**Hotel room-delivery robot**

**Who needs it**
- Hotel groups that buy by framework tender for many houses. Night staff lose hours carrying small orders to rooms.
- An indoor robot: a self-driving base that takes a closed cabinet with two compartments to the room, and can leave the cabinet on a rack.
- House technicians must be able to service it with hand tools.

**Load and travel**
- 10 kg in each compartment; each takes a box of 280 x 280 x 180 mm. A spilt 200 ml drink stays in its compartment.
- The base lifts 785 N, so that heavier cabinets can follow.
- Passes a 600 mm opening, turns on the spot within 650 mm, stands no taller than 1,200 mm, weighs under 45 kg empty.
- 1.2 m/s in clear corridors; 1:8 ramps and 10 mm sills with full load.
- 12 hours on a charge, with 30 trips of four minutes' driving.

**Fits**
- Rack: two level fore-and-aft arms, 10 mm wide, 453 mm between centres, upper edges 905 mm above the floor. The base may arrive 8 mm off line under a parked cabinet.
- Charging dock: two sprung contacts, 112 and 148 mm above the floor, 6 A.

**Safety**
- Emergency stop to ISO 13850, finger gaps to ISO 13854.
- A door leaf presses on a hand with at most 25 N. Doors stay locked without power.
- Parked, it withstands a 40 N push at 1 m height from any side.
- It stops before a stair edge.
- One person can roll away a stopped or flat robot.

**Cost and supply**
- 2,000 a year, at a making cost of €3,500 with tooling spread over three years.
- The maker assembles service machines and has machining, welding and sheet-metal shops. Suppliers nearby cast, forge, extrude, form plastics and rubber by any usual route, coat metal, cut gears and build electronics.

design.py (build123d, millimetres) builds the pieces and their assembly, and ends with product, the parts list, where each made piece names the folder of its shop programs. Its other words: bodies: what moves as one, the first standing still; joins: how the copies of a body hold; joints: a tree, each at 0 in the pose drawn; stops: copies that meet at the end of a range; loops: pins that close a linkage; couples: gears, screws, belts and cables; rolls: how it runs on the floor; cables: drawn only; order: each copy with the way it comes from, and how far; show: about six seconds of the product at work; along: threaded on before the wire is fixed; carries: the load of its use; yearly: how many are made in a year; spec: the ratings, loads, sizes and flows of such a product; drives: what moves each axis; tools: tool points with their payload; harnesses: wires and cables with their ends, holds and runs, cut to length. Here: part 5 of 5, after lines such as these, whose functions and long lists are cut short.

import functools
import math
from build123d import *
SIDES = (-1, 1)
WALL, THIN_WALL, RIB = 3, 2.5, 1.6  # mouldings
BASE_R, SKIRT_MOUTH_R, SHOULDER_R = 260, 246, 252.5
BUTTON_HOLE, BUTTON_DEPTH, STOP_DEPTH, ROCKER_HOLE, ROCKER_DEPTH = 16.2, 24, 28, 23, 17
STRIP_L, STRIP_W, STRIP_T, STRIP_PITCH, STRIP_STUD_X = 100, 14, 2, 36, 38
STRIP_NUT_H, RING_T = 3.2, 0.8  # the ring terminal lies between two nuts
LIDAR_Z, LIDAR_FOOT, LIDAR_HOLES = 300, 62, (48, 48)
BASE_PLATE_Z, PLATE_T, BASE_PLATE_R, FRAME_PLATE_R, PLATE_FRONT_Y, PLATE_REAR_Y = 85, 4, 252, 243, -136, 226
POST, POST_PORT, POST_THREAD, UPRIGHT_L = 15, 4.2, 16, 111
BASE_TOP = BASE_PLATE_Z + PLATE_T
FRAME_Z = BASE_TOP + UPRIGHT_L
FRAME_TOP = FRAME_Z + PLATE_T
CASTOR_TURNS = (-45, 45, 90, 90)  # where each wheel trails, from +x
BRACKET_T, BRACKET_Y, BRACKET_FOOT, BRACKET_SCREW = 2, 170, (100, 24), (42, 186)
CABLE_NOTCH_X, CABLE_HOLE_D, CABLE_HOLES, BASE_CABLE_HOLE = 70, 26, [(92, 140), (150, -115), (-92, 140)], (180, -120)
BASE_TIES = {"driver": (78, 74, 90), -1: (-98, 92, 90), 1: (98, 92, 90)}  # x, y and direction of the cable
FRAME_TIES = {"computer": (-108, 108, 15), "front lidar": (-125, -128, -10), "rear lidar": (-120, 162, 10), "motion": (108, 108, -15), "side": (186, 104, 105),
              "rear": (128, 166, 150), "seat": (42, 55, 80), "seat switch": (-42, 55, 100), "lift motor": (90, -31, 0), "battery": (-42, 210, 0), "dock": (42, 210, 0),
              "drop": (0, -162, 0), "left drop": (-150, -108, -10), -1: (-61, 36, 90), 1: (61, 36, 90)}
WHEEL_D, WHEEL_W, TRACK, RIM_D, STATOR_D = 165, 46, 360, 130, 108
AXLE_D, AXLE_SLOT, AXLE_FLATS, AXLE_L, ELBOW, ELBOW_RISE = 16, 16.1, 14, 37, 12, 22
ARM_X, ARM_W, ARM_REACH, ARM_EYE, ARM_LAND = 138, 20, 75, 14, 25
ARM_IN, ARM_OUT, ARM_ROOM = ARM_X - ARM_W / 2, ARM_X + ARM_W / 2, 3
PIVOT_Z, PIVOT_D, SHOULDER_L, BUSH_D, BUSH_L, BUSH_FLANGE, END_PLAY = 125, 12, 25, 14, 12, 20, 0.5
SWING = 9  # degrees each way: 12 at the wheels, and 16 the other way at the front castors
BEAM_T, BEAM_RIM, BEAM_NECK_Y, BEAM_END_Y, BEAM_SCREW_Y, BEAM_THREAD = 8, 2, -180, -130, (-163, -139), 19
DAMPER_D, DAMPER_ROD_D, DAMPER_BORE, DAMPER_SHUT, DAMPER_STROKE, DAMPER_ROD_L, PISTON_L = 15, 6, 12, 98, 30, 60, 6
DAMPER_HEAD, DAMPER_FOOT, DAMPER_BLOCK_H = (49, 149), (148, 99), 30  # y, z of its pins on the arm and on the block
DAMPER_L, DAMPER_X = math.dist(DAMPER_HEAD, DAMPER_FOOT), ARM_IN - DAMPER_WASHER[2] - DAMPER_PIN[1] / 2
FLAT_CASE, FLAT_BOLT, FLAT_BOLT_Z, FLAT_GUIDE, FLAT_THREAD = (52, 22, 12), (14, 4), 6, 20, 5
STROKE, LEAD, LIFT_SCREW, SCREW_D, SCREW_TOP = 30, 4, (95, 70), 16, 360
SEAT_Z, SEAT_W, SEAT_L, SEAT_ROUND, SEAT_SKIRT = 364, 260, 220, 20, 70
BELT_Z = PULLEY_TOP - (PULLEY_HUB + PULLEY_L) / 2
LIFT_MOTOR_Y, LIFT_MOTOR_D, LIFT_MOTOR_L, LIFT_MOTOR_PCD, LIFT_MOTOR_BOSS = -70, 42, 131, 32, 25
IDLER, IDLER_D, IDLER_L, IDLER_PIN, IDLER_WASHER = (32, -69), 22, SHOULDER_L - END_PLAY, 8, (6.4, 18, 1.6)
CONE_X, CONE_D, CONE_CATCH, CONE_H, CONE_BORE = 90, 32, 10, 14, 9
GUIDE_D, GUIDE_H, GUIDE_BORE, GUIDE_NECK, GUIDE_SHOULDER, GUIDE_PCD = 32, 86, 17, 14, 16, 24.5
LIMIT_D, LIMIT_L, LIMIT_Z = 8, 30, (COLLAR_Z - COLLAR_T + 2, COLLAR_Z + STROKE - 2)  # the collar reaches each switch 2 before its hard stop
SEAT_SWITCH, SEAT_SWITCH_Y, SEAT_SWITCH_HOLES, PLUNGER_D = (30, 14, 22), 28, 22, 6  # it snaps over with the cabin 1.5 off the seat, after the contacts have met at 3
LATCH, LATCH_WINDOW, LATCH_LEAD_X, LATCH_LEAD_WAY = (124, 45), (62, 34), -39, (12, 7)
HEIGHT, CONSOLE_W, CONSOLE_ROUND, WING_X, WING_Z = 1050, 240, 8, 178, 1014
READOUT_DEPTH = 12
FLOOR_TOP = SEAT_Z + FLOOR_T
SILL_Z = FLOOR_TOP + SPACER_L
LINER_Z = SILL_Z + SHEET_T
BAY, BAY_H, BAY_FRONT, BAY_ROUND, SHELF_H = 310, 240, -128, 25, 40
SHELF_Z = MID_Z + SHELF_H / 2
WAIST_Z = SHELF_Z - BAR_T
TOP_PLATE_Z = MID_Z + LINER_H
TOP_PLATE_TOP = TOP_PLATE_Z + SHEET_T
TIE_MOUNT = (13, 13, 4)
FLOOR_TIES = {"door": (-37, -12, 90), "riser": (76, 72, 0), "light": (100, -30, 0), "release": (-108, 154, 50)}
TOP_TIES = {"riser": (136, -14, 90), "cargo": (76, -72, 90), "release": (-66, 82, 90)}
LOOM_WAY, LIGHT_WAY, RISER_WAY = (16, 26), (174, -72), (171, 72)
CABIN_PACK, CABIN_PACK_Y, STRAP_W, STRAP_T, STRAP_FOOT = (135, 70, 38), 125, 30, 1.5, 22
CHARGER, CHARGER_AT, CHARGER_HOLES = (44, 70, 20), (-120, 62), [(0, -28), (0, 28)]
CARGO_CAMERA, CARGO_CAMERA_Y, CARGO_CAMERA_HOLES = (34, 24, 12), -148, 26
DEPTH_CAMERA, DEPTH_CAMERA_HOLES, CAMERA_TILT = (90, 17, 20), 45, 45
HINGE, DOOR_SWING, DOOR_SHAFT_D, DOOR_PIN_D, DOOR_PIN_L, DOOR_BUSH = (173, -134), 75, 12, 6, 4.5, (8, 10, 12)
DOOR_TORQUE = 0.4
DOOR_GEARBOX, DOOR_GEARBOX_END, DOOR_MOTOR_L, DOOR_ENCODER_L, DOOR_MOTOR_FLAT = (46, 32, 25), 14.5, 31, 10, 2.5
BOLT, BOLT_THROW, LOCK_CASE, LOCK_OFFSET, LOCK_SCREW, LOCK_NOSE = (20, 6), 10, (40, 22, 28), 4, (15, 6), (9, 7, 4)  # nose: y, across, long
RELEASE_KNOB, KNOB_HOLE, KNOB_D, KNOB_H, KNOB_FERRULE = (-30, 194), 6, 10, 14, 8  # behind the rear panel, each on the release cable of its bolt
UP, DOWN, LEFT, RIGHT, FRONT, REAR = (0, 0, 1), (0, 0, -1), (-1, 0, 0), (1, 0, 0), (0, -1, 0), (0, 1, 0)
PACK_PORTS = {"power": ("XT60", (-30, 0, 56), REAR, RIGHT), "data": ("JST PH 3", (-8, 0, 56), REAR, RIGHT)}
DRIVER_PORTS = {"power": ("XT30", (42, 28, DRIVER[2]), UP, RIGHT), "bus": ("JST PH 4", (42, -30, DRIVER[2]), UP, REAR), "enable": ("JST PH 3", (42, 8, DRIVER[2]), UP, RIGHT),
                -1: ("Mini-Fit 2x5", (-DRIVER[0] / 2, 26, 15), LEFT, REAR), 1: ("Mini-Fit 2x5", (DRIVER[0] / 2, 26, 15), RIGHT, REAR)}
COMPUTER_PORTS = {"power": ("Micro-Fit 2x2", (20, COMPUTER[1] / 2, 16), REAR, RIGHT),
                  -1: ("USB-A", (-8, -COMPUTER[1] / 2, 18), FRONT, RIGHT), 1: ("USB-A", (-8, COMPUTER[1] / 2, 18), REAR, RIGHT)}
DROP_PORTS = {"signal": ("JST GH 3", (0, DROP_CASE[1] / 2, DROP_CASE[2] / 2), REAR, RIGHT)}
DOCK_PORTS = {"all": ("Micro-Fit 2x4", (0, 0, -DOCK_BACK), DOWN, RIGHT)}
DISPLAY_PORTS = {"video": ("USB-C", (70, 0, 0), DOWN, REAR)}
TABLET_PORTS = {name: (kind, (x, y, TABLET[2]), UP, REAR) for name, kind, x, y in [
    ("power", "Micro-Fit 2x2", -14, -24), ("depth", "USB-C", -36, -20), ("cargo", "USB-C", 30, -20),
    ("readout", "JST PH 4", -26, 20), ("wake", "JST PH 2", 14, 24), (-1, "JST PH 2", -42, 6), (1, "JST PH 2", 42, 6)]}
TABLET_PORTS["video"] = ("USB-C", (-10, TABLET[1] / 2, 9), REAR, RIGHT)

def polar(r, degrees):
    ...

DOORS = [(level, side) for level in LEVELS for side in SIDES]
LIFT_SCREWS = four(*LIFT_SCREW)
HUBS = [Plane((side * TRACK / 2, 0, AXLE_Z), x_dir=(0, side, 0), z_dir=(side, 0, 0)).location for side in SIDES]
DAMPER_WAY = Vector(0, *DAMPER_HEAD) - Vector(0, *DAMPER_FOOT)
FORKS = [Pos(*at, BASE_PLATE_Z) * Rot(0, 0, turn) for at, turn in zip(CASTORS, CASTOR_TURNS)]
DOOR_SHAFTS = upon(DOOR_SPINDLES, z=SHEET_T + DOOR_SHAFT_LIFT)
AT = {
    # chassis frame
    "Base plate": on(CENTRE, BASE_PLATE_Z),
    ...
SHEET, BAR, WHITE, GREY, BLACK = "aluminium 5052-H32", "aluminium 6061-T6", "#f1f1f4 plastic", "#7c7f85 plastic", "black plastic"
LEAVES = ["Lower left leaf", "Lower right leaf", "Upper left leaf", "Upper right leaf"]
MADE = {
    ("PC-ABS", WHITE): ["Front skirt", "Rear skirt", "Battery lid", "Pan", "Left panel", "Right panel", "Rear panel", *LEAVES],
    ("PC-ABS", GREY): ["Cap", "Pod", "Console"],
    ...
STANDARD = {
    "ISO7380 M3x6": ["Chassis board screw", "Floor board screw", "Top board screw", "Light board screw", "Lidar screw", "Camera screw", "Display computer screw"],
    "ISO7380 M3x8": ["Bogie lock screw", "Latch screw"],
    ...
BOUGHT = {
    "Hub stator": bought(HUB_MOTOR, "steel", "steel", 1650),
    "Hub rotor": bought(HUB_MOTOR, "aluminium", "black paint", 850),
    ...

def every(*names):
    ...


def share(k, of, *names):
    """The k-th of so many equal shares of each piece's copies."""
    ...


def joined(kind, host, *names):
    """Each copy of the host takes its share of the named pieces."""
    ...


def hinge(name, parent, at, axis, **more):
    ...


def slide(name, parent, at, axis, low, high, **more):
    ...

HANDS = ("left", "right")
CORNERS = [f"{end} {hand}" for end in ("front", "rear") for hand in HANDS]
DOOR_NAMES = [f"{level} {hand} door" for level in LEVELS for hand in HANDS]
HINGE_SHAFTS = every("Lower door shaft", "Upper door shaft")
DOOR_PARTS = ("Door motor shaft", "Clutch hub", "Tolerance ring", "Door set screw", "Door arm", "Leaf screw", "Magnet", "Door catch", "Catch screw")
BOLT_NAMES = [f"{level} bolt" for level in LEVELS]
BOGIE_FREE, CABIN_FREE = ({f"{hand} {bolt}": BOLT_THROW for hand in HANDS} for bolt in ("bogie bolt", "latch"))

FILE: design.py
CABIN_PARTS = [name for name in list(AT)[list(AT).index("Floor plate"):] if name not in (*DOOR_PARTS, *LEAVES, "Lower door shaft", "Upper door shaft", "Door bolt")]
ROOF_BUTTONS = ["Stop button-2", "Push button-2", "Push button-3", *every("Panel nut")[4:]]

BODIES = {
    "chassis": ["Base plate-1"],
    "bogie": every("Arm", "Pivot screw", "Castor beam", "Beam screw", "Hub stator", "Axle cap", "Axle screw")
    + share(0, 2, "Damper washer", "Damper pin", "Castor plate", "Castor stud", "Castor nut"),
    "seat": every("Lead nut", "Lift tube", "Seat plate", "Seat screw", "Seat contacts", "Seat contact screw", "Seat switch", "Seat switch screw", "Seat cover",
                  "Key cone", "Cone", "Cone sleeve", "Cone screw", "Guide post", "Stop collar", "Stop screw", "Cabin latch", "Latch screw"),
    "cabin": every(*CABIN_PARTS) + ROOF_BUTTONS,
    "lift motor": ["Lift motor shaft-1", "Pulley-5", "Pulley screw-5"],
}
JOINTS = [
    {"name": "lift", "type": "slide", "on": "chassis", "moves": "seat", "at": [CONE_X, 0, FRAME_TOP + GUIDE_H], "axis": list(UP), "range": [0, STROKE]},
    {"name": "cabin", "type": "slide", "on": "seat", "moves": "cabin", "at": [CONE_X, 0, SEAT_Z], "axis": list(UP), "range": [0, CONE_H], "comes_out": True, "lifts_off": True, "after": CABIN_FREE},
    hinge("lift motor", "chassis", (0, LIFT_MOTOR_Y, FRAME_TOP), UP),
    hinge("bogie", "chassis", (ARM_X, -ARM_REACH, PIVOT_Z), RIGHT, range=[-SWING, SWING], after=BOGIE_FREE),
]
STOPS = [{"joint": "lift", "at": 0, "between": ["Guide post-1", "Guide bush-1"]}, {"joint": "lift", "at": STROKE, "between": ["Stop collar-1", "Guide housing-1"]},
         {"joint": "cabin", "at": 0, "between": ["Floor plate-1", "Seat cover-1"]},
         {"joint": "bogie", "at": -SWING, "between": ["Arm-1", "Buffer-1"]}, {"joint": "bogie", "at": SWING, "between": ["Arm-1", "Buffer-3"]}]
COUPLES, LOOPS = [], []
DRIVES = [{"joint": "lift", "by": ["Lift motor-1", "Lift motor shaft-1"], "rated": 1400, "peak": 1800, "speed": 7}]

for k, hand in enumerate(HANDS):
    BODIES[f"{hand} wheel"] = share(k, 2, "Hub rotor", "Tyre")
    BODIES[f"{hand} idler"] = share(k, 2, "Idler")
    JOINTS += [hinge(f"{hand} wheel", "bogie", HUBS[k].position, RIGHT), hinge(f"{hand} idler", "chassis", (SIDES[k] * IDLER[0], IDLER[1], BELT_Z), UP)]
    DRIVES.append({"joint": f"{hand} wheel", "by": share(k, 2, "Hub stator", "Hub rotor"), "rated": 5.5, "peak": 12, "speed": 972, "brake": True})

for k, (hand, side) in enumerate(zip(HANDS, SIDES)):
    tube, rod, shut = f"{hand} damper", f"{hand} damper rod", DAMPER_SHUT - DAMPER_L
    BODIES |= {tube: share(k, 2, "Damper"), rod: share(k, 2, "Damper rod")}
    JOINTS += [hinge(tube, "chassis", (side * DAMPER_X, *DAMPER_FOOT), RIGHT),
               slide(rod, tube, (side * DAMPER_X, *DAMPER_HEAD), DAMPER_WAY.normalized(), shut, shut + DAMPER_STROKE, after=BOGIE_FREE)]
    LOOPS.append({"between": [rod, "bogie"], "at": [side * DAMPER_X, *DAMPER_HEAD], "axis": list(RIGHT)})

for k, corner in enumerate(CORNERS):
    axle = Plane(AT["Castor wheel"][k])
    BODIES[f"{corner} swivel"] = share(k, 4, "Castor fork")
    BODIES[f"{corner} castor"] = share(k, 4, "Castor wheel")
    BODIES[f"{corner} screw"] = share(k, 4, "Lead screw", "Bearing inner ring", "Thrust shaft washer", "Thrust balls", "Shim ring") + share(k, 5, "Pulley", "Pulley screw")
    JOINTS += [hinge(f"{corner} swivel", "bogie" if k < 2 else "chassis", FORKS[k].position, UP), hinge(f"{corner} castor", f"{corner} swivel", axle.origin, axle.z_dir),
               hinge(f"{corner} screw", "chassis", (*LIFT_SCREWS[k], FRAME_Z), UP)]
    COUPLES.append({"follows": f"{corner} screw", "drive": "lift", "ratio": -360 / LEAD, "between": share(k, 4, "Lead screw", "Lead nut"), "unit": True})
# The motor turns all four screws through the belt, and the idlers run on its back: it is not crossed
COUPLES.append({"follows": "lift motor", "drive": "front left screw", "between": ["Pulley-5", "Pulley-1"], "belt": "Belt-1"})
COUPLES += [{"follows": f"{hand} idler", "drive": "lift motor", "between": [f"Idler-{k + 1}", "Pulley-5"], "belt": "Belt-1", "crossed": True} for k, hand in enumerate(HANDS)]

for k, door in enumerate(DOOR_NAMES):
    BODIES[door] = [f"{LEAVES[k]}-1", HINGE_SHAFTS[k], *share(k, 4, *DOOR_PARTS)]
    JOINTS.append(hinge(door, "cabin", DOOR_SHAFTS[k].position, (0, 0, DOORS[k][1]), range=[0, DOOR_SWING], after={BOLT_NAMES[k // 2]: BOLT_THROW}))
    STOPS.append({"joint": door, "at": DOOR_SWING, "between": share(2 * k, 8, "Door arm", "Door bumper")})
    DRIVES.append({"joint": door, "by": share(k, 4, "Door motor", "Door motor shaft"), "rated": DOOR_TORQUE, "peak": DOOR_TORQUE, "speed": 60})

for names, parent, lock, tongue, ways in [(BOLT_NAMES, "cabin", "Door lock", "Door bolt", (DOWN, UP)), (BOGIE_FREE, "chassis", "Bogie lock", "Bogie bolt", (RIGHT, LEFT)),
                                          (CABIN_FREE, "seat", "Cabin latch", "Latch bolt", (RIGHT, LEFT))]:
    for k, bolt in enumerate(names):
        BODIES[bolt] = share(k, 2, tongue)
        JOINTS.append(slide(bolt, parent, AT[lock][k].position, ways[k], 0, BOLT_THROW))
        STOPS += [{"joint": bolt, "at": end, "between": share(k, 2, tongue, lock)} for end in (0, BOLT_THROW)]
        DRIVES.append({"joint": bolt, "by": share(k, 2, lock, tongue), "rated": 1, "peak": 2, "speed": 100})

JOINS = [
    *joined("press", "Base plate", "Base nut"),
    *[[stud, host, "press"] for k, host in enumerate(("Castor beam-1", "Base plate-1")) for stud in share(k, 2, "Castor stud")],
    *[[nut, host, "press"] for k, host in enumerate(("Base plate-1", "Base plate-1", "Frame plate-1")) for nut in share(k, 3, "Drop sensor nut")],
    *joined("press", "Frame plate", "Frame nut", "Frame standoff"),
    *joined("press", "Battery tray", "Tray stud", "Ear nut"),
    *joined("press", "Charging strip", "Strip stud"),
    *joined("press", "Floor plate", "Floor nut", "Floor standoff"),
    *joined("press", "Battery strap", "Strap nut"),
    *joined("press", "Sill plate", "Sill nut"),
    *joined("press", "Waist bar", "Waist standoff", "Waist nut", "Door bush"),
    *joined("press", "Top plate", "Top nut", "Top standoff"),
    *joined("press", "Clutch hub", "Tolerance ring"),
    *[[shaft, ring, "press"] for shaft, ring in zip(HINGE_SHAFTS, every("Tolerance ring"))],
    *joined("press", "Pivot block", "Arm bush"),
    *[[bumper, f"{HANDS[k % 2].capitalize()} panel-1", "press"] for k in range(4) for bumper in share(k, 4, "Door bumper")],
    *joined("press", "Guide housing", "Guide bush"),
    *joined("press", "Bearing housing", "Bearing outer ring"),
    *joined("press", "Rear skirt", "Hatch insert"),  # all inserts are knurled and melted in
    *joined("press", "Lug", "Lug insert"),
    *joined("press", "Cap", "Cap insert"),
    *[[arm, shaft, "weld"] for k, shaft in enumerate(HINGE_SHAFTS) for arm in share(k, 4, "Door arm")],
    *[[magnet, leaf, "glue"] for magnet, leaf in zip(every("Magnet"), every(*LEAVES))],
    *joined("glue", "Floor plate", "Floor tie mount"),
    *joined("glue", "Top plate", "Top tie mount"),
    *joined("glue", "Waist band", "Badge"),
    *joined("glue", "Pod", "Pod window"),
    *joined("glue", "Console", "Grille", "Display gasket"),
    *joined("glue", "Grille", "Speaker"),
    *joined("glue", "Display gasket", "Display"),
    *joined("glue", "Battery strap", "Battery pad"),
    ["Divider rail-1", "Liner-2", "glue"],
    *joined("snap", "Console", "Readout"),
    *joined("snap", "Rear skirt", "Main switch"),
    *[[knob, plate, "snap"] for knob, plate in zip(every("Release knob"), every("Sill plate", "Top plate"))],
    *[["Shelf-1", rail, "rests"] for rail in every("Shelf rail")],
    ["Divider-1", "Shelf-1", "rests"],
]


# ---------------------------------------------------------------- order of assembly

def put(copies, way=None, travel=40):
    return [{"put": every(copies) if isinstance(copies, str) else copies, **({"from": list(way), "travel": travel} if way else {})}]


def fit(*copies, travel=45, back=False):
    """Each copy, or all of a piece, comes in along its own axis: a screw from its head, a nut from its top."""
    steps = {}
    for copy in [c for name in copies for c in (every(name) if name in AT else [name])]:
        name, number = copy.rsplit("-", 1)
        axis = Plane(AT[name][int(number) - 1]).z_dir * (-1 if back else 1)
        steps.setdefault((name, tuple(round(v, 4) + 0.0 for v in axis)), []).append(copy)
    return [step for (_, way), group in steps.items() for step in put(group, way, travel)]


def unit(name, steps, way, travel, **more):
    """A sub-assembly that is built on the bench and then brought in."""
    return [{"group": name, "steps": steps}, put([f"@{name}"], way, travel)[0] | more]


def both(*names, way=UP, travel=40):
    """The left and the right one of a bought unit."""
    return [step for k in (0, 1) for step in put(share(k, 2, *names), way, travel)]


def castor_steps(end):
    """The front (0) or rear (1) pair. The front wheels stand under their studs, so those nuts come in from the side."""
    nuts = share(end, 2, "Castor nut")
    castors = [step for k in (2 * end, 2 * end + 1) for step in put(share(k, 4, "Castor plate", "Castor fork", "Castor wheel"), DOWN)]
    return castors + (fit(*nuts, travel=15) if end else [{"put": [nut], "path": [[0, 0, -11], [0, 40 * SIDES[k // 2 % 2], 0], [0, 0, -80]]} for k, nut in enumerate(nuts)])


def drop_steps(k):
    return fit(*share(k, 3, "Drop sensor nut", "Drop sensor", "Drop sensor screw"), travel=18)


def arm_steps(k):
    """Each arm gets its pivot block and its damper on the bench, where a straight driver reaches their screws."""
    mine, inside = functools.partial(share, k, 2), (-SIDES[k], 0, 0)
    pivot = put(mine("Pivot block")) + fit(*mine("Arm bush"))
    damper = put(mine("Damper block")) + fit(f"Damper washer-{k + 3}") + put(mine("Damper", "Damper rod"), inside) + fit(f"Damper pin-{k + 3}")
    steps = (put(mine("Arm")) + unit(f"{HANDS[k]} pivot", pivot, inside, 40) + fit(*mine("Pivot screw"), f"Damper washer-{k + 1}")
             + unit(f"{HANDS[k]} damper", damper, inside, 60) + fit(f"Damper pin-{k + 1}"))
    return unit(f"{HANDS[k]} arm", steps, UP, 40)


def guide_steps(k):
    mine = functools.partial(share, k, 2)
    return unit(f"{HANDS[k]} guide", put(mine("Guide housing")) + fit(*mine("Guide bush", "Guide post", "Stop collar", "Stop screw"), travel=70), UP, 40)


def lidar_steps(k):
    return unit(f"lidar {k + 1}", put(share(k, 2, "Lidar bracket")) + fit(*share(k, 2, "Lidar", "Lidar screw"), travel=20), UP, 40)


def hinge_steps(k):
    near, far = share(k, 4, "Door arm")
    steps = put([HINGE_SHAFTS[k]]) + put([near], DOWN, 120) + put([far], UP, 120) + fit(*share(k, 4, "Tolerance ring", "Clutch hub"), travel=20, back=True)
    return unit(f"{DOOR_NAMES[k]} hinge", steps, UP, 30)


def panel_steps(k):
    steps = put(f"{HANDS[k].capitalize()} panel") + fit(*share(k, 4, "Door bumper"), *share(k + 2, 4, "Door bumper"), travel=15)
    return unit(f"{HANDS[k]} panel", steps, (SIDES[k], 0, 0), 80)


def leaf_steps(k):
    """The lower bolt is held back while the catch passes it."""
    steps = put(LEAVES[k]) + fit(f"Magnet-{k + 1}", travel=10, back=True) + fit(*share(k, 4, "Door catch", "Catch screw"))
    return unit(DOOR_NAMES[k], steps, FRONT, 60, **({"aside": {"Door bolt-1": [0, 0, -BOLT_THROW]}} if k < 2 else {})) + fit(*share(k, 4, "Leaf screw"), travel=450)


LIFT_STEPS = (
    put("Frame plate") + fit("Frame nut") + fit("Frame standoff", back=True) + fit(*every("Grommet")[:len(CABLE_HOLES)], "Bearing housing", "Housing screw") + drop_steps(2)
    + [step for k in range(4) for step in put(share(k, 4, "Bearing outer ring", "Bearing inner ring"), DOWN)
       + put(share(k, 4, "Thrust housing washer", "Thrust balls", "Thrust shaft washer"), UP) + put(share(k, 4, "Lead screw", "Lead nut"), UP, 60)]
    + put(every("Lift motor", "Lift motor shaft"), UP) + fit("Lift motor screw") + guide_steps(0) + guide_steps(1) + fit("Guide screw", "Limit switch", "Limit switch nut")
    + put(every("Upright")[4:], UP) + fit("Frame post screw", "Computer", "Computer screw", "Aerial") + put("Shim ring", DOWN) + fit("Pulley") + fit("Pulley screw", travel=12)
    + [{"put": ["Belt-1"], "in_place": "wound"}]  # an endless belt, laid slack over the pulleys
    + fit("Idler washer", "Idler", "Idler pin", "Idler nut")
    + [step for k in (2, 3) for step in put(share(k, 4, "Buffer", "Buffer stud"), DOWN)])

BOGIE_STEPS = (
    put("Castor beam") + fit(*share(0, 2, "Castor stud"), back=True) + castor_steps(0) + arm_steps(0) + arm_steps(1) + fit("Beam screw")
    + both("Hub stator", "Hub rotor", "Tyre", way=DOWN, travel=120) + fit("Axle cap", "Axle screw"))
LATCHES_BACK = {"aside": {bolt: [-side * BOLT_THROW, 0, 0] for bolt, side in zip(every("Latch bolt"), SIDES)}}

CHASSIS_STEPS = (
    put("Base plate") + fit(*share(1, 2, "Castor stud"), back=True) + fit("Base nut", *every("Grommet")[len(CABLE_HOLES):]) + drop_steps(0) + drop_steps(1)
    + put(every("Upright")[:4], UP) + fit("Upright screw")
    + [step for k in (0, 1) for step in put(share(k, 4, "Buffer", "Buffer stud"), UP)] + both("Bogie lock", "Bogie bolt") + fit("Bogie lock screw")
    + castor_steps(1) + unit("bogie", BOGIE_STEPS, UP, 220) + fit("Block screw")
    + unit("tray", put("Battery tray") + fit("Tray stud", back=True) + fit("Ear nut", travel=10), UP, 40) + fit("Tray nut", "Wheel driver", "Driver screw")
    + unit("lift drive", LIFT_STEPS, UP, 120) + fit("Frame screw", "Power board", "Motion board", "Chassis board screw", travel=20)
    + lidar_steps(0) + lidar_steps(1) + fit("Bracket screw", "Lift tube")
    + unit("seat", put("Seat plate") + put(every("Seat contacts", "Seat switch"), DOWN) + both("Cabin latch", "Latch bolt") + fit("Seat contact screw", "Seat switch screw", "Latch screw"), UP, 40)
    + fit("Seat screw", travel=80) + [put("Seat cover", UP, 90)[0] | LATCHES_BACK] + fit("Key cone", "Cone", "Cone sleeve", "Cone screw", travel=80)
    + unit("rear skirt", put("Rear skirt") + fit("Hatch insert", "Sonar", "Main switch", "Stop button-1", "Push button-1", *every("Panel nut")[:4]), REAR, 280)
    + put("Front skirt", FRONT, 280) + fit("Skirt screw", travel=15) + put("Deck", UP, 80) + fit("Deck screw") + put("Battery", REAR, 300) + fit("Battery screw")
    + unit("battery lid", put("Battery lid")
           + [step for k in (0, 1) for step in unit(f"strip {k + 1}", put(share(k, 2, "Charging strip")) + fit(*share(k, 2, "Strip stud"), back=True), REAR, 20)]
           + fit("Strip nut", "Terminal nut"), REAR, 45) + fit("Lid screw"))

CAP_STEPS = (
    put("Cap") + fit("Cap insert", "Cabin switch", *ROOF_BUTTONS) + put("Pod", FRONT)
    + unit("camera", put("Camera bracket") + fit("Depth camera", *share(0, 2, "Camera screw"), travel=15), REAR, 20) + fit("Pod screw", "Pod window")
    + unit("console", put("Console") + put("Display gasket", DOWN, 60) + put("Display", DOWN, 60) + put("Display bracket", DOWN, 60) + fit("Display screw", "Readout")
           + fit("Grille", "Speaker", travel=10, back=True), UP, 30)
    + fit("Console screw", "Cap spacer"))

CABIN_STEPS = (
    put("Floor plate") + fit("Floor nut") + fit("Floor standoff", "Cabin contacts", back=True)
    + fit("Cabin contact screw", "Charger", "Charger screw", "Cabin post", "Post foot screw", "Sill spacer", "Spacer screw")
    + fit("Cabin battery") + unit("strap", put("Battery strap") + fit("Strap nut") + put("Battery pad", DOWN), UP, 50) + fit("Strap screw")
    + put("Pan", DOWN, 50) + fit("Pan screw", "Floor tie mount", "Charge board", "Door board-1", "Floor board screw")
    + unit("sill", put("Sill plate") + fit("Sill nut", travel=10) + [step for k in (0, 1) for step in put(share(k, 4, "Door motor", "Door motor shaft"), DOWN)]
           + put(share(0, 2, "Door lock", "Door bolt"), DOWN) + fit(*share(0, 2, "Door motor screw", "Lock screw", "Release knob")), UP, 580)
    + hinge_steps(0) + hinge_steps(1) + fit(*share(0, 2, "Door set screw"), travel=10)
    + unit("waist", put("Waist bar") + fit("Waist standoff", back=True) + fit("Waist nut", "Door bush") + put("Light board", DOWN) + fit("Light board screw")
           + put("Waist band", FRONT, 120) + fit("Band screw", "Badge", travel=12), UP, 300)
    + fit("Waist screw", "Lug bar", "Lug bar screw", travel=20) + hinge_steps(2) + hinge_steps(3)
    + panel_steps(0) + panel_steps(1) + fit("Panel screw")
    + [step for k in (0, 1) for step in unit(f"{HANDS[k]} lug", put(share(k, 2, "Lug")) + fit(*share(k, 2, "Lug insert")), (SIDES[k], 0, 0), 30)] + fit("Lug screw")
    + [step for k in range(4) for step in leaf_steps(k)]
    + [{"put": ["Liner-1"], "path": [[0, 0, 30], [0, 400, 0]]}] + fit("Sealing washer", "Floor screw", "Rail spacer")
    + [{"put": [rail], "path": [[-side * 40, 0, 0], [0, 0, 28], [0, 400, 0]]} for rail, side in zip(every("Shelf rail"), SIDES)] + fit("Rail screw") + put("Shelf", UP, 300) + put("Divider", UP, 300)
    + [{"group": "upper liner", "steps": put(["Liner-2"]) + fit("Divider rail")}, {"put": ["@upper liner"], "path": [[0, 0, 10], [0, 400, 0]]}]
    + unit("top", put("Top plate") + fit("Top nut", travel=10) + fit("Top standoff", back=True)
           + [step for k in (2, 3) for step in put(share(k, 4, "Door motor", "Door motor shaft"), UP)] + put(share(1, 2, "Door lock", "Door bolt"), DOWN) + fit(*share(1, 2, "Door motor screw", "Lock screw", "Release knob"))
           + fit("Top tie mount", "Door board-2", "Top board screw", "Display computer", "Display computer screw", "Cargo camera", *share(1, 2, "Camera screw")), UP, 60)
    + fit("Post head screw") + [{"put": [f"Door set screw-{k + 3}"], "path": [[0, -30, 0], [0, 0, 40]]} for k in (0, 1)]
    + unit("cap", CAP_STEPS, UP, 100) + fit("Ceiling screw")  # through the open upper doors
    + put("Rear panel", REAR, 80) + fit("Rear panel screw"))

# ---------------------------------------------------------------- wiring
# Rails
#   BAT     24 V (21 to 29.4) from the 25 Ah pack, whose 15 A fuse is changed through the hatch; the dock feeds it with 6 A through two diodes side by side. The main switch passes it on as MAIN.
#           The motion board reads the dock's voltage; the pack gives current, charge and temperature on the bus, and ends the charge itself.
#   DRIVE   24 V 15 A from MAIN through relay K1: the wheel driver (10 A rated), and through a 4 A fuse as LIFT the lift's bridge (2.7 A limit).
#   BRAKE   24 V 1.3 A from the common contact of relay K3: it opens both brakes and draws both bogie bolts back. Pulled in, K3 takes it from DRIVE, fuse 2 A; dropped, from RELEASE.
#   RELEASE 24 V only while a release button is held: the rear one takes it from BAT, ahead of the main switch, and the roof's from the cabin's pack, each through a 2 A fuse and a diode.
#   +24V    24 V from MAIN, fuse 3 A: computer 0.8 A, motion board 0.1 A, the wheel driver's logic 0.1 A, the cabin's latches 0.25 A.
#   SEAT    24 V from MAIN through a 5 A blade fuse and relay K2, which the seat switch works: the cabin, 1.5 A, and its charger, 1.4 A. Bare contacts are dead.
#   CABIN   24 V 3 A from SEAT, or from the cabin's own 5 Ah pack while its key is on and SEAT is dead: door boards, bolts and display computer. The pack's last fifth is kept for RELEASE.
#   DOORS   24 V 0.24 A from CABIN through the relay on the charge board: the four door bridges.
# Stop    Both stop buttons lie in series with the coils of K1 and K3 and the wheel driver's torque-off input, and also with the coil of the door relay: either cuts wheels, lift and doors.
#         K3 parts the brakes from DRIVE, so they fall in whatever the turning motors feed back. The driver's brake output, HOLD, can only drop K3 as well.
#         The seat switch bridges the roof's button only on a bare chassis; the cabin's weight forces it open, and a bad contact then stops the robot.
#         The motion board reads K1's coil and its output, and won't drive if they disagree.
# Motors  Hub motors with Hall sensors and encoders: wheel driver, by their own leads. Lift motor and encoder: DRV8871 on the motion board. The lead screws lock themselves.
#         Door motors and encoders: two DRV8870 (0.06 A limit) on the door board of their level, which reads their current. A stall on the way reverses the leaf;
#         each stroke ends in a slow stall on the stops, which sets the count anew.
#         Door bolts: a transistor on that board draws them back. Without power they stay locked; a mechanic pulls their release knobs behind the rear panel.
#         Cabin latches: a transistor on the power board, worked by the motion board, which leaves the rack only when both report their bolts out,
#         and keeps the seat raised while a cabin stands on it.
# Sensors Limit switches, drop sensors, sonars: motion board. Lidars: computer. Door magnets: light board, read by the lower door board.
#         Cameras, display, readout, speakers, wake button: display computer.
#         All controllers share one CAN bus, ended in the wheel driver and on the charge board, so that chassis and cabin each keep one end when they part.

BUS = ["+24V", "GND", "CAN_H", "CAN_L"]
CABIN_BUS = ["CABIN", *BUS[1:], "DOORS", "GND"]
PACK_PINS = BUS[1:]
MOTION_PINS = [*BUS, "LIFT", "GND", "SENSE_DOCK", "SENSE_COIL", "SENSE_LATCH", "UNLATCH"]
DOCK_PINS = ["SEAT", *BUS[1:], "STOP_A", "STOP_B", "RELEASE_TOP", "GND"]
SEAT_SWITCH_PINS = ["STOP_C", "COIL", "STOP_C", "STOP_A", "SEATED", "GND"]
ROOF_PINS = ["STOP_A", "STOP_B", "GUARD_A", "GUARD_B", "KEY_A", "KEY_B", "RESERVE", "RELEASE_TOP"]
LIFT_PINS = ["LIFT_A", "LIFT_B", "+5V", "GND", "ENC_A", "ENC_B"]
FRONT_PINS = ["+5V", "GND", "DROP_L", "+5V", "GND", "DROP_R", *BUS]
REAR_PINS = ["+5V", "GND", "TRIG_L", "ECHO_L", "+5V", "GND", "TRIG_R", "ECHO_R", "+5V", "GND", "DROP_REAR"]
LIGHT_PINS = ["LAMP", "LAMP_RETURN", None, "GND", "SHUT_1", "SHUT_2", "SHUT_3", "SHUT_4"]
DOOR_PINS = [[f"{hand}_A", f"{hand}_B", "+3V3", "GND", f"ENC_{hand}_A", f"ENC_{hand}_B"] for hand in ("LEFT", "RIGHT")]
BOLT_PINS = ["CABIN", "BOLT_RETURN"]
CHARGER_PINS = ["SEAT", "GND", "CHARGE", "GND"]
HUB_PINS = ["U", "V", "W", "+5V", "GND", "HALL_U", "HALL_V", "HALL_W", "ENC_A", "ENC_B"]
BRAKE_PINS = ["BRAKE", "GND", "BRAKE", "GND"]
ENABLE_PINS = ["COIL", "HOLD", "GND"]
RELEASE_PINS = ["RELEASE_FEED", "RELEASE_REAR"]
LATCH_PINS = [["+24V", "LATCH_RETURN", *switch] for switch in (("SENSE_LATCH", "SENSE_LINK"), ("SENSE_LINK", "GND"))]
COLOURS = {"GND": "black", "CAN_H": "yellow", "CAN_L": "green", "LIFT": "orange", "DOORS": "orange",
           **dict.fromkeys(["PACK", "BAT", "MAIN", "DOCK", "DRIVE", "+24V", "SEAT", "CABIN", "+5V", "LAMP", "BRAKE"], "red")}
SIGNAL_COLOURS = ["white", "blue", "brown", "grey", "violet"]


def spot(copy, at, **ways):
    """A point and directions of a piece, as they lie on this copy."""
    name, number = copy.rsplit("-", 1)
    plane = Plane(AT[name][int(number) - 1])
    tidy = lambda vector: [round(v, 3) + 0.0 for v in vector]
    return {"at": tidy(plane.from_local_coords(at)), **{key: tidy(plane.from_local_coords(way) - plane.origin) for key, way in ways.items()}}


def plug(board, ref, **more):
    return {"board": board, "ref": ref, **more}


def socket(copy, port, **more):
    kind, at, out, row = port
    return {"on": copy, "by": kind, **spot(copy, at, out=out, row=row), **more}


def lead(copy, at, out, row=RIGHT, by="lead", **more):
    return socket(copy, (by, at, out, row), **more)


def bridge(plate, place, top, rise=2.8):
    x, y, turn = place
    return {"tie": plate, "at": [x, y, top + rise], "along": [round(v, 3) for v in (*polar(1, turn), 0)]}


def on_base(name):
    return bridge("Base plate-1", BASE_TIES[name], BASE_TOP)


def on_frame(name, rise=2.8):
    return bridge("Frame plate-1", FRAME_TIES[name], FRAME_TOP, rise)


def under_frame(name):
    return bridge("Frame plate-1", FRAME_TIES[name], FRAME_Z, -3.7)


def on_mount(piece, name):
    mounts = {"Floor tie mount": FLOOR_TIES, "Top tie mount": TOP_TIES}[piece]
    copy = f"{piece}-{list(mounts).index(name) + 1}"
    return {"tie": copy, **spot(copy, (0, 0, TIE_MOUNT[2] + 2.6), along=RIGHT)}


def on_post(copy, z, way, rise=2.8):
    x, y, _ = spot(copy, Vector(way) * (POST / 2 + rise))["at"]
    return {"tie": copy, "at": [x, y, z], "along": list(UP)}


def on_bracket(copy, side, z=46):
    return {"tie": copy, **spot(copy, (side * 27, BRACKET_Y - 2, z), along=(0.6 * side, 0, -0.8))}


def on_horn(side):
    return bridge("Base plate-1", (side * (ARM_OUT - 2), BEAM_NECK_Y - 16, 90 - 45 * side), BASE_PLATE_Z, -1.8)


def wires(nets, a, b, size, amps=0.1, first=1):
    """Pin for pin; at the first end they start at pin first. Only supplies and motor leads carry the amperes."""
    signal = lambda net: net.startswith(("CAN", "STOP", "SENSE", "KEY", "ENC", "HALL", "SHUT", "UNLATCH"))
    return [[net, f"{a}.{first + k}", f"{b}.{k + 1}", f"{size} {COLOURS.get(net, SIGNAL_COLOURS[k % 5])}", 0.05 if signal(net) else amps] for k, net in enumerate(nets) if net]


def harness(name, after, ends, runs, leads, cover=None, **holds):
    runs = [[list(stop) if isinstance(stop, tuple) else stop for stop in run] for run in runs]
    kind = "cables" if isinstance(leads[0], dict) else "wires"
    return {"name": name, "after": after, "ends": ends, "holds": holds, "runs": [{"via": run, "cover": cover} for run in runs] if cover else runs, kind: leads}


POWER, MOTION, CHARGE, LOWER, UPPER, TABLET_1 = "Power board-1", "Motion board-1", "Charge board-1", "Door board-1", "Door board-2", "Display computer-1"
USB = [{"kind": "USB cable", "d": 3.2, "from": "a", "to": "b", "amps": 0.8}]
STRIP_RING = ((0, 0, STRIP_T + WALL + STRIP_NUT_H), LEFT, UP, "ring M4")
LIDAR_LEAD = ((0, -LIDAR_FOOT / 2, 10), FRONT)
ELBOW_Z = -WHEEL_W / 2 - AXLE_L - ELBOW / 2
ROOF_PLUG, TOP_ON = (95, 84, TOP_PLATE_TOP + 8), {"after": "Post head screw-1"}
DOOR_LEAD = ((DOOR_GEARBOX_END - DOOR_GEARBOX[0] - DOOR_MOTOR_L - DOOR_ENCODER_L, 0, -DOOR_GEARBOX[2] / 2), LEFT, REAR)

HARNESSES = [
    harness("Battery lead", "Bracket screw-3", {"a": plug(POWER, "J1"), "b": socket("Battery-1", PACK_PORTS["power"]), "c": plug(POWER, "J10"), "d": socket("Battery-1", PACK_PORTS["data"])},
            [["a", 140, (-60, 170, 254), (-72, 200, 222), (-68, 208, 196), "t", 95, (-16, 212, 184), (-20, 214, 156), "b"],
             ["c", 150, (-68, 160, 240), (-78, 198, 218), (-72, 212, 196), "t", 115, (-6, 214, 188), (2, 208, 160), "d"]],
            wires(["GND", "BAT"], "a", "b", "AWG14 silicone", 15) + wires(PACK_PINS, "c", "d", "AWG26"), t=under_frame("battery")),
    harness("Dock lead", "Bracket screw-3",
            {"a": plug(POWER, "J3"), "plus": lead("Strip stud-2", *STRIP_RING), "minus": lead("Strip stud-4", *STRIP_RING)},
            [["a", 125, (62, 172, 244), (72, 200, 220), (66, 208, 196), "t"], ["t", 120, (16, 214, 180), (6, 246, 152), "plus"], ["t", 140, (20, 212, 176), (8, 246, 120), "minus"]],
            [["DOCK", "a.1", "plus.1", "AWG18 silicone red", 6], ["GND", "a.2", "minus.1", "AWG18 silicone black", 6]], t=under_frame("dock")),
    harness("Main switch lead", "@rear skirt", {"a": plug(POWER, "J2", keyed="male socket"), "b": lead("Main switch-1", (0, 0, -ROCKER_DEPTH - 4), DOWN, by="spade 6.3", pitch=9)},
            [["a", 95, (-8, 170, 256), (-30, 184, 248), "b"]], wires(["BAT", "MAIN"], "a", "b", "AWG16 silicone", 15)),
    harness("Stop lead", "@rear skirt", {"a": plug(POWER, "J8"), "b": lead("Stop button-1", (0, 0, -STOP_DEPTH), DOWN)},
            [["a", 135, (-30, 136, 244), (4, 150, 244), (4, 171, 240), "b"]], wires(["STOP", "STOP_C"], "a", "b", "AWG24")),
    harness("Release lead", "@rear skirt", {"a": plug(POWER, "J14"), "b": lead("Push button-1", (0, 0, -BUTTON_DEPTH), DOWN)},
            [["a", 105, (4, 134, 262), "m", 90, (54, 170, 234), "b"]], wires(RELEASE_PINS, "a", "b", "AWG22", 1.3), m=on_bracket("Lidar bracket-2", 1, 54)),
    harness("Driver supply", "Bracket screw-3",
            {"a": plug(POWER, "J4", keyed="female socket"), "b": socket("Wheel driver-1", DRIVER_PORTS["power"]), "c": plug(POWER, "J13"), "d": socket("Wheel driver-1", DRIVER_PORTS["enable"])},
            [["a", 250, (76, 138, 252), (90, 144, 225), (90, 144, 180), (80, 128, 110), "t", 190, (78, 45, 112), (76, -10, 130), (58, -45, 152), "b"],
             ["c", 260, (70, 110, 250), (86, 137, 225), (86, 137, 180), (76, 124, 112), "t", 210, (80, 45, 116), (80, -10, 134), (60, -62, 150), "d"]],
            wires(["GND", "DRIVE"], "a", "b", "AWG16 silicone", 10) + wires(ENABLE_PINS, "c", "d", "AWG24"), t=on_base("driver")),
    *[harness(f"{hand.capitalize()} brake lead", "Bracket screw-3",
              {"a": plug(POWER, f"J{11 + k}", keyed="either brake socket serves"), "brake": lead(f"Hub stator-{k + 1}", (0, ELBOW_RISE + AXLE_FLATS / 2, ELBOW_Z), REAR, by="mould"),
               "bolt": lead(f"Bogie lock-{k + 1}", (-FLAT_CASE[0] / 2, side * FLAT_CASE[1] / 2, 3), (0, side, 0))},
              [["a", 165, (side * 78, 122, 246), (side * 97, 138, 225), (side * 97, 142, 196), "p", 110, (side * 96, 136, 104), "t"], ["t", 38, "bolt"],
               ["t", 160, (side * 96, 56, 114), (side * 96, 34, 146), (side * 108, 8, 146), "brake"]],
              wires(BRAKE_PINS[:2], "a", "brake", "AWG24 silicone", 0.5) + wires(BRAKE_PINS[2:], "a", "bolt", "AWG24 silicone", 0.13, first=3), "twisted",
              p=on_post(f"Upright-{k + 3}", 150, FRONT), t=on_base(side))
      for k, (hand, side) in enumerate(zip(HANDS, SIDES))],
    *[harness(f"{hand.capitalize()} latch lead", "Bracket screw-3",
              {"a": plug(POWER, f"J{15 + k}", keyed="either latch socket serves"), "b": lead(f"Cabin latch-{k + 1}", (LATCH_LEAD_X, 0, 0), DOWN)},
              [["a", 70, (side * 56, 66, 232), "t", *loop, "b"]], wires(LATCH_PINS[k], "a", "b", "AWG24 silicone", 0.13), "braid", t=on_frame(side))
      for k, (hand, side, loop) in enumerate(zip(HANDS, SIDES, [(235, (-58, 0, 222), (-54, 0, 270), (-72, -36, 306)), (255, (58, -10, 224), (56, -18, 262), (72, 34, 304))]))],
    harness("Computer supply", "Bracket screw-3", {"a": plug(POWER, "J5"), "b": socket("Computer-1", COMPUTER_PORTS["power"])},
            [["a", 90, (-64, 114, 244), "t", 85, (-155, 92, 216), "b"]], wires(BUS, "a", "b", "AWG22", 0.8), "twisted", t=on_frame("computer")),
    harness("Motion supply", "Bracket screw-3", {"a": plug(POWER, "J6"), "b": plug(MOTION, "J1")},
            [["a", 95, (62, 114, 246), "t", 115, (146, 84, 226), (160, 60, 246), "b"]], wires(MOTION_PINS, "a", "b", "AWG22", 2.1), "twisted", t=on_frame("motion", 4)),
    harness("Seat loop", "Bracket screw-3", {"a": plug(POWER, "J7"), "b": socket("Seat contacts-1", DOCK_PORTS["all"])},
            [["a", 95, (30, 96, 246), "t", 215, (26, 6, 222), (14, -28, 256), (2, -8, 300), "b"]], wires(DOCK_PINS, "a", "b", "AWG22 silicone", 2.7), t=on_frame("seat", 3.6)),
    harness("Seat switch lead", "Bracket screw-3", {"a": plug(POWER, "J9"), "b": lead("Seat switch-1", (0, 0, -SEAT_SWITCH[2]), DOWN)},
            [["a", 85, (-32, 96, 236), "t", 225, (-30, 6, 222), (-22, -18, 252), (-4, 18, 296), "b"]], wires(SEAT_SWITCH_PINS, "a", "b", "AWG26 silicone"), t=on_frame("seat switch")),
    harness("Lift motor lead", "Bracket screw-3", {"a": plug(MOTION, "J2"), "b": lead("Lift motor-1", (LIFT_MOTOR_D / 2 - 2, 0, 7 - LIFT_MOTOR_L), RIGHT, REAR)},
            [["a", 115, (160, -33, 240), "t", 115, (44, -46, 222), "m", 90, (34, -60, 300), (42, -68, 320), "b"]], wires(LIFT_PINS, "a", "b", "AWG22", 2.1),
            t=on_frame("lift motor"), m={"tie": "Lift motor-1", **spot("Lift motor-1", (*polar(LIFT_MOTOR_D / 2 + 2.3, -35), -62), along=DOWN)}),
    *[harness(f"Limit switch lead {k}", "Bracket screw-3", {"a": plug(MOTION, f"J{k + 2}", keyed="housing colour"), "b": lead(f"Limit switch-{k}", (0, 0, LIMIT_L), UP)},
              [["a", length, "b"]], wires(["+24V", "GND", f"LIMIT_{k}"], "a", "b", "AWG24")) for k, length in ((1, 58), (2, 88))],
    harness("Front sensors", "Bracket screw-3",
            {"a": plug(MOTION, "J5"), "left": socket("Drop sensor-1", DROP_PORTS["signal"]), "right": socket("Drop sensor-2", DROP_PORTS["signal"]), "bus": socket("Wheel driver-1", DRIVER_PORTS["bus"])},
            [["a", 115, (184, -66, 262), (158, -84, 268), "d", 140, (148, -112, 216), (146, -115, 194), (114, -114, 178), "p"], ["p", 140, (104, -128, 116), (70, -126, 136), (50, -116, 146), "bus"],
             ["p", 190, (104, -134, 120), (70, -156, 160), "t", 170, (-96, -136, 194), "q"],
             *[[start, *way, (side * 178, -120, 104), (side * 178, -124, 76), (side * 162, -166, 74), horn, 75, (side * 118, -206, 76), hand]
               for hand, side, start, horn, way in zip(HANDS, SIDES, "qd", "gh", ([235, (-180, -118, 170)], [280, (154, -112, 216), (156, -115, 190)]))]],
            wires(FRONT_PINS[:3], "a", "left", "AWG26") + wires(FRONT_PINS[3:6], "a", "right", "AWG26", first=4) + wires(FRONT_PINS[6:], "a", "bus", "AWG24", first=7), "braid",
            d=on_post("Upright-6", 245, FRONT), p=on_post("Upright-2", 150, RIGHT), q=under_frame("left drop"), t=under_frame("drop"), g=on_horn(-1), h=on_horn(1)),
    harness("Rear sensors", "@rear skirt",
            {"a": plug(MOTION, "J6"), "drop": socket("Drop sensor-3", DROP_PORTS["signal"]),
             **{end: lead(copy, (0, 0, -BUTTON_DEPTH), DOWN) for end, copy in (("left", "Sonar-1"), ("right", "Sonar-2"))}},
            [["a", 75, (196, 68, 232), "s", 95, (168, 136, 212), "t"], ["t", 80, "right"], ["t", 290, (80, 180, 262), (0, 196, 274), (-74, 192, 268), "left"],
             ["t", 115, (70, 208, 216), "drop"]],
            wires(REAR_PINS[:4], "a", "left", "AWG26") + wires(REAR_PINS[4:8], "a", "right", "AWG26", first=5) + wires(REAR_PINS[8:], "a", "drop", "AWG26", first=9),
            "braid", s=on_frame("side"), t=on_frame("rear")),
    harness("Front lidar lead", "Bracket screw-3", {"a": lead("Lidar-1", *LIDAR_LEAD), "b": socket("Computer-1", COMPUTER_PORTS[-1])},
            [["a", 110, (-10, -150, 298), "m", 125, (-56, -152, 216), "t", 100, (-180, -116, 216), "b"]], USB, m=on_bracket("Lidar bracket-1", 1), t=on_frame("front lidar")),
    harness("Rear lidar lead", "Bracket screw-3", {"a": lead("Lidar-2", *LIDAR_LEAD), "b": socket("Computer-1", COMPUTER_PORTS[1])},
            [["a", 95, (-6, 148, 294), "m", 125, (-80, 154, 246), "t", 125, (-180, 132, 218), "b"]], USB, m=on_bracket("Lidar bracket-2", -1, 58), t=on_frame("rear lidar")),
    *[harness(f"{hand.capitalize()} hub lead", "Driver screw-1",
              {"a": lead(f"Hub stator-{k + 1}", (-side * AXLE_FLATS / 2, ELBOW_RISE, ELBOW_Z), (-side, 0, 0), UP, "mould"), "b": socket("Wheel driver-1", DRIVER_PORTS[side])},
              [["a", 84, (side * 104, -44, 108), "b"]], wires(HUB_PINS[:3], "a", "b", "AWG18 silicone", 8) + wires([None] * 3 + HUB_PINS[3:], "a", "b", "AWG26 silicone"), "sleeve")
      for k, (hand, side) in enumerate(zip(HANDS, SIDES))],
    harness("Cabin feed", "Floor board screw-1", {"a": plug(CHARGE, "J1"), "b": socket("Cabin contacts-1", DOCK_PORTS["all"])},
            [["a", 60, (1, 20, 404), "b"]], wires(DOCK_PINS, "a", "b", "AWG22", 2.7)),
    harness("Cabin battery lead", "Floor board screw-1", {"a": plug(CHARGE, "J2"), "b": lead("Cabin battery-1", (-CABIN_PACK[0] / 2, -24, 20), LEFT, UP)},
            [["a", 90, (-62, 66, 398), (-84, 88, 390), "b"]], wires(["PACK", "GND"], "a", "b", "AWG22", 1.3)),
    harness("Charger lead", "Floor board screw-1", {"a": plug(CHARGE, "J5"), "b": lead("Charger-1", (CHARGER[0] / 2, -22, 14), RIGHT, REAR)},
            [["a", 80, "b"]], wires(CHARGER_PINS, "a", "b", "AWG22", 1.4)),
    harness("Lower door supply", "Floor board screw-1", {"a": plug(CHARGE, "J3"), "b": plug(LOWER, "J1", keyed="either bus socket serves")},
            [["a", 75, (-36, 26, 402), "t", 70, (-38, -38, 402), "b"]], wires(CABIN_BUS, "a", "b", "AWG22", 0.4), t=on_mount("Floor tie mount", "door")),
    *[harness(f"{door.capitalize()} lead", "@sill" if k < 2 else "@top",
              {"a": plug(LOWER if k < 2 else UPPER, f"J{3 + k % 2}", keyed="reach"), "b": lead(f"Door motor-{k + 1}", *DOOR_LEAD)},
              [["a", 85, "b"]], wires(DOOR_PINS[k % 2], "a", "b", "AWG26", 0.3)) for k, door in enumerate(DOOR_NAMES)],
    *[harness(f"{bolt.capitalize()} lead", step, {"a": plug(board, "J6"), "b": lead(f"Door lock-{k + 1}", (0, LOCK_NOSE[0], -LOCK_CASE[2] - LOCK_NOSE[2]), DOWN)},
              [["a", *way, "b"]], wires(BOLT_PINS, "a", "b", "AWG24"))
      for k, (bolt, step, board, way) in enumerate(zip(BOLT_NAMES, ("@sill", "@top"), (LOWER, UPPER), ((140, (0, -124, 398), (0, -202, 369)), (105, (0, -140, 972)))))],
    harness("Light lead", "Waist screw-1", {"a": plug(LOWER, "J5"), "b": plug("Light board-1", "J1", after="Door bush-1")},
            [["a", 110, (40, -34, 398), "t", 160, (160, -56, 384), (*LIGHT_WAY, SILL_Z), "p1", 72, "p2", 125, "p3", 95, (180, -94, 656), (181, -108, 668), (170, -118, 680), (160, -130, 689), "w", 68, (126, -144, 687), (106, -134, 688), "b"]],
            wires(LIGHT_PINS, "a", "b", "AWG26"), "braid", t=on_mount("Floor tie mount", "light"),
            p1=on_post("Cabin post-2", 452, REAR), p2=on_post("Cabin post-2", 520, REAR), p3=on_post("Cabin post-2", 640, REAR),
            w={"by": "tape", "on": "Waist bar-1", "at": [146, -136, WAIST_Z - 2], "along": list(LEFT)}),
    # The riser is tied to its post before panels and liners go on; its upper ends pass through the top plate later.
    harness("Riser", "Waist screw-1",
            {"a": plug(CHARGE, "J4"), "c": plug(CHARGE, "J6"), "b": plug(UPPER, "J2", keyed="either bus socket serves", **TOP_ON),
             "roof": {"by": "JST SM 8", "body": "cabin", "at": list(ROOF_PLUG), "out": list(RIGHT), "row": list(REAR), "mates": "Roof lead.a", **TOP_ON}},
            [["a", 75, (52, 60, 404), "t", 170, (150, 72, 380), (*RISER_WAY, SILL_Z), "p1", 145, "p2", 145, "p3", 145, "p4", 115, (*RISER_WAY, TOP_PLATE_Z), (160, 62, 958), "y"],
             ["c", 62, (48, 72, 396), "t"], ["y", 75, "u", 145, (122, -44, 960), (60, -50, 984), "b"], ["y", 70, "roof"]],
            wires(CABIN_BUS, "a", "b", "AWG22", 0.9) + wires(ROOF_PINS[:6], "c", "roof", "AWG24") + wires([None] * 6 + ROOF_PINS[6:], "c", "roof", "AWG24", 1.3), "braid",
            t=on_mount("Floor tie mount", "riser"), u=on_mount("Top tie mount", "riser") | TOP_ON, y={"at": [146, 54, 956], "along": [-0.8, -0.6, 0]},
            **{f"p{k}": on_post("Cabin post-4", z, FRONT, 3.6) for k, z in enumerate(range(455, 876, 140), 1)}),
    harness("Roof lead", "Panel nut-7",
            {"a": {"by": "JST SM 8", "body": "cabin", "at": list(ROOF_PLUG), "out": list(LEFT), "row": list(REAR), "mates": "Riser.roof", "after": "@cap"},
             **{end: lead(copy, (0, 0, -depth), DOWN) for end, copy, depth in (("stop", "Stop button-2", STOP_DEPTH), ("key", "Cabin switch-1", BUTTON_DEPTH), ("release", "Push button-3", BUTTON_DEPTH))}},
            [["a", 110, (50, 100, 950), "stop"], ["a", 140, (20, 100, 952), "key"], ["a", 220, (20, 106, 950), (-60, 124, 948), "release"]],
            wires(ROOF_PINS[:4], "a", "stop", "AWG24") + wires(ROOF_PINS[4:6], "a", "key", "AWG24", first=5) + wires(ROOF_PINS[6:], "a", "release", "AWG24", 1.3, first=7)),
    harness("Display computer supply", "@top", {"a": plug(UPPER, "J1", keyed="either bus socket serves"), "b": socket(TABLET_1, TABLET_PORTS["power"])},
            [["a", 90, (-26, -24, 992), "b"]], wires(CABIN_BUS[:4], "a", "b", "AWG22", 0.6), "twisted"),
    harness("Cargo camera lead", "@top", {"a": lead("Cargo camera-1", (CARGO_CAMERA[0] / 2, 0, CARGO_CAMERA[2] / 2), RIGHT, UP), "b": socket(TABLET_1, TABLET_PORTS["cargo"], keyed="any USB port serves")},
            [["a", 125, (64, -136, 948), "t", 150, (70, -24, 972), (52, 0, 1008), "b"]], USB, t=on_mount("Top tie mount", "cargo")),
    # The leads to the cap hang free, so that it can be lifted and unplugged.
    harness("Depth camera lead", "@top", {"a": socket(TABLET_1, TABLET_PORTS["depth"], keyed="any USB port serves"), "b": lead("Depth camera-1", (7 - DEPTH_CAMERA[0] / 2, -3, 0), DOWN)},
            [["a", 270, (-46, -10, 1010), (-66, -70, 978), (-50, -160, 974), "b"]], USB),
    harness("Display cable", "@top", {"a": socket(TABLET_1, TABLET_PORTS["video"], keyed="marked"), "b": socket("Display-1", DISPLAY_PORTS["video"])},
            [["a", 235, (10, 130, 962), (70, 110, 972), (72, 50, 985), "b"]], USB),
    harness("Readout lead", "@top", {"a": socket(TABLET_1, TABLET_PORTS["readout"]), "b": lead("Readout-1", (0, 0, -READOUT_DEPTH), DOWN)},
            [["a", 185, (-50, 70, 1000), (-76, 20, 1024), "b"]], wires(["+5V", "GND", "SDA", "SCL"], "a", "b", "AWG26")),
    harness("Wake lead", "@top", {"a": socket(TABLET_1, TABLET_PORTS["wake"], keyed="housing colour"), "b": lead("Push button-2", (0, 0, -BUTTON_DEPTH), DOWN)},
            [["a", 155, (-10, 82, 986), (-52, 118, 952), "b"]], wires(["WAKE", "GND"], "a", "b", "AWG26")),
    *[harness(f"{hand.capitalize()} speaker lead", "@top", {"a": socket(TABLET_1, TABLET_PORTS[side], keyed="reach"), "b": lead(f"Speaker-{k + 1}", (0, 0, 0), DOWN)},
              [["a", 140, (side * 66, 20, 998), "b"]], wires(["SPEAKER_P", "SPEAKER_N"], "a", "b", "AWG26", 0.6)) for k, (hand, side) in enumerate(zip(HANDS, SIDES))],
]

# Bowden cables from the door bolts to their knobs
RELEASE_CABLES = [{"d": 2.5, "finish": BLACK, "through": [["cabin", list(at), list(way)] for at, way in stops]} for stops in (
    [((-2, -212, 380), DOWN), ((-14, -208, 368), (-0.9, 0.4, 0)), ((-70, -180, 377), (-0.8, 0.6, 0)), ((-153, -84, 374), REAR), ((-153, 90, 374), REAR),
     ((*FLOOR_TIES["release"][:2], FLOOR_TOP + TIE_MOUNT[2] + 1.3), (*polar(1, FLOOR_TIES["release"][2]), 0)),
     ((-56, 190, 377), (0.9, 0.3, 0.3)), ((*RELEASE_KNOB, LINER_Z - KNOB_FERRULE), UP)],
    [((-2, -181, 943.5), UP), ((-16, -176, 957), (-0.9, 0.4, 0)), ((-66, -120, 948), REAR),
     ((*TOP_TIES["release"][:2], TOP_PLATE_TOP + TIE_MOUNT[2] + 1.3), REAR), ((-66, 150, 952), REAR), ((-44, 187, 965), (0.8, 0.6, 0)), ((*RELEASE_KNOB, TOP_PLATE_Z + KNOB_FERRULE), DOWN)])]


product = {
    "name": "Hotel delivery robot",
    "yearly": 2000,
    "pieces": {**{name: {"folder": name.lower().replace(" ", "_"), "material": material, "finish": finish} for (material, finish), names in MADE.items() for name in names},
               **{name: {"bought": part} for part, names in STANDARD.items() for name in names}, **BOUGHT},
    "bodies": BODIES,
    "joins": JOINS,
    "joints": JOINTS,
    "stops": STOPS,
    "couples": COUPLES,
    "loops": LOOPS,
    "rolls": {"along": list(FRONT), "wheels": [["left wheel", "Tyre-1"], ["right wheel", "Tyre-2"]]},
    "drives": DRIVES,
    "tools": [{"on": "Liner-1", "at": [0, BAY_FRONT + BAY / 2, LINER_Z + THIN_WALL], "payload_kg": 10}, {"on": "Shelf-1", "at": [0, BAY_FRONT + BAY / 2, SHELF_Z], "payload_kg": 10}],
    "carries": [{"on": ["Liner-1"], "newtons": 100}, {"on": ["Shelf-1"], "newtons": 100}],
    "harnesses": HARNESSES,
    "cables": RELEASE_CABLES,
    "order": CHASSIS_STEPS + unit("cabin", CABIN_STEPS, UP, 40, **LATCHES_BACK),
    "show": [{"move": {"lift": STROKE}, "seconds": 1},
             {"move": CABIN_FREE, "seconds": 0.2},
             {"move": dict.fromkeys(CABIN_FREE, 0), "seconds": 0.2},
             {"move": {**BOGIE_FREE, **{f"{corner} swivel": 90 - turn for corner, turn in zip(CORNERS, CASTOR_TURNS)}}, "seconds": 1},
             {"move": {"roll": 400, **{f"{corner} castor": -700 for corner in CORNERS}}, "light": True, "seconds": 1.5},
             {"move": dict.fromkeys(BOGIE_FREE, 0) | dict.fromkeys(BOLT_NAMES, BOLT_THROW), "seconds": 0.2},
             {"move": {door: DOOR_SWING for door in DOOR_NAMES[2:]}, "seconds": 1.2},
             {"move": {door: DOOR_SWING for door in DOOR_NAMES[:2]}, "seconds": 1.2},
             {"move": {door: 0 for door in DOOR_NAMES}, "seconds": 1.2},
             {"move": {bolt: 0 for bolt in BOLT_NAMES}, "seconds": 0.2}],
    "spec": {"size": [2 * BASE_R, 535, HEIGHT], "grams": 36000, "volts": 24, "run_hours": 12, "loads": [{"on": "Seat cover-1", "newtons": 785, "way": list(DOWN)}]},
}
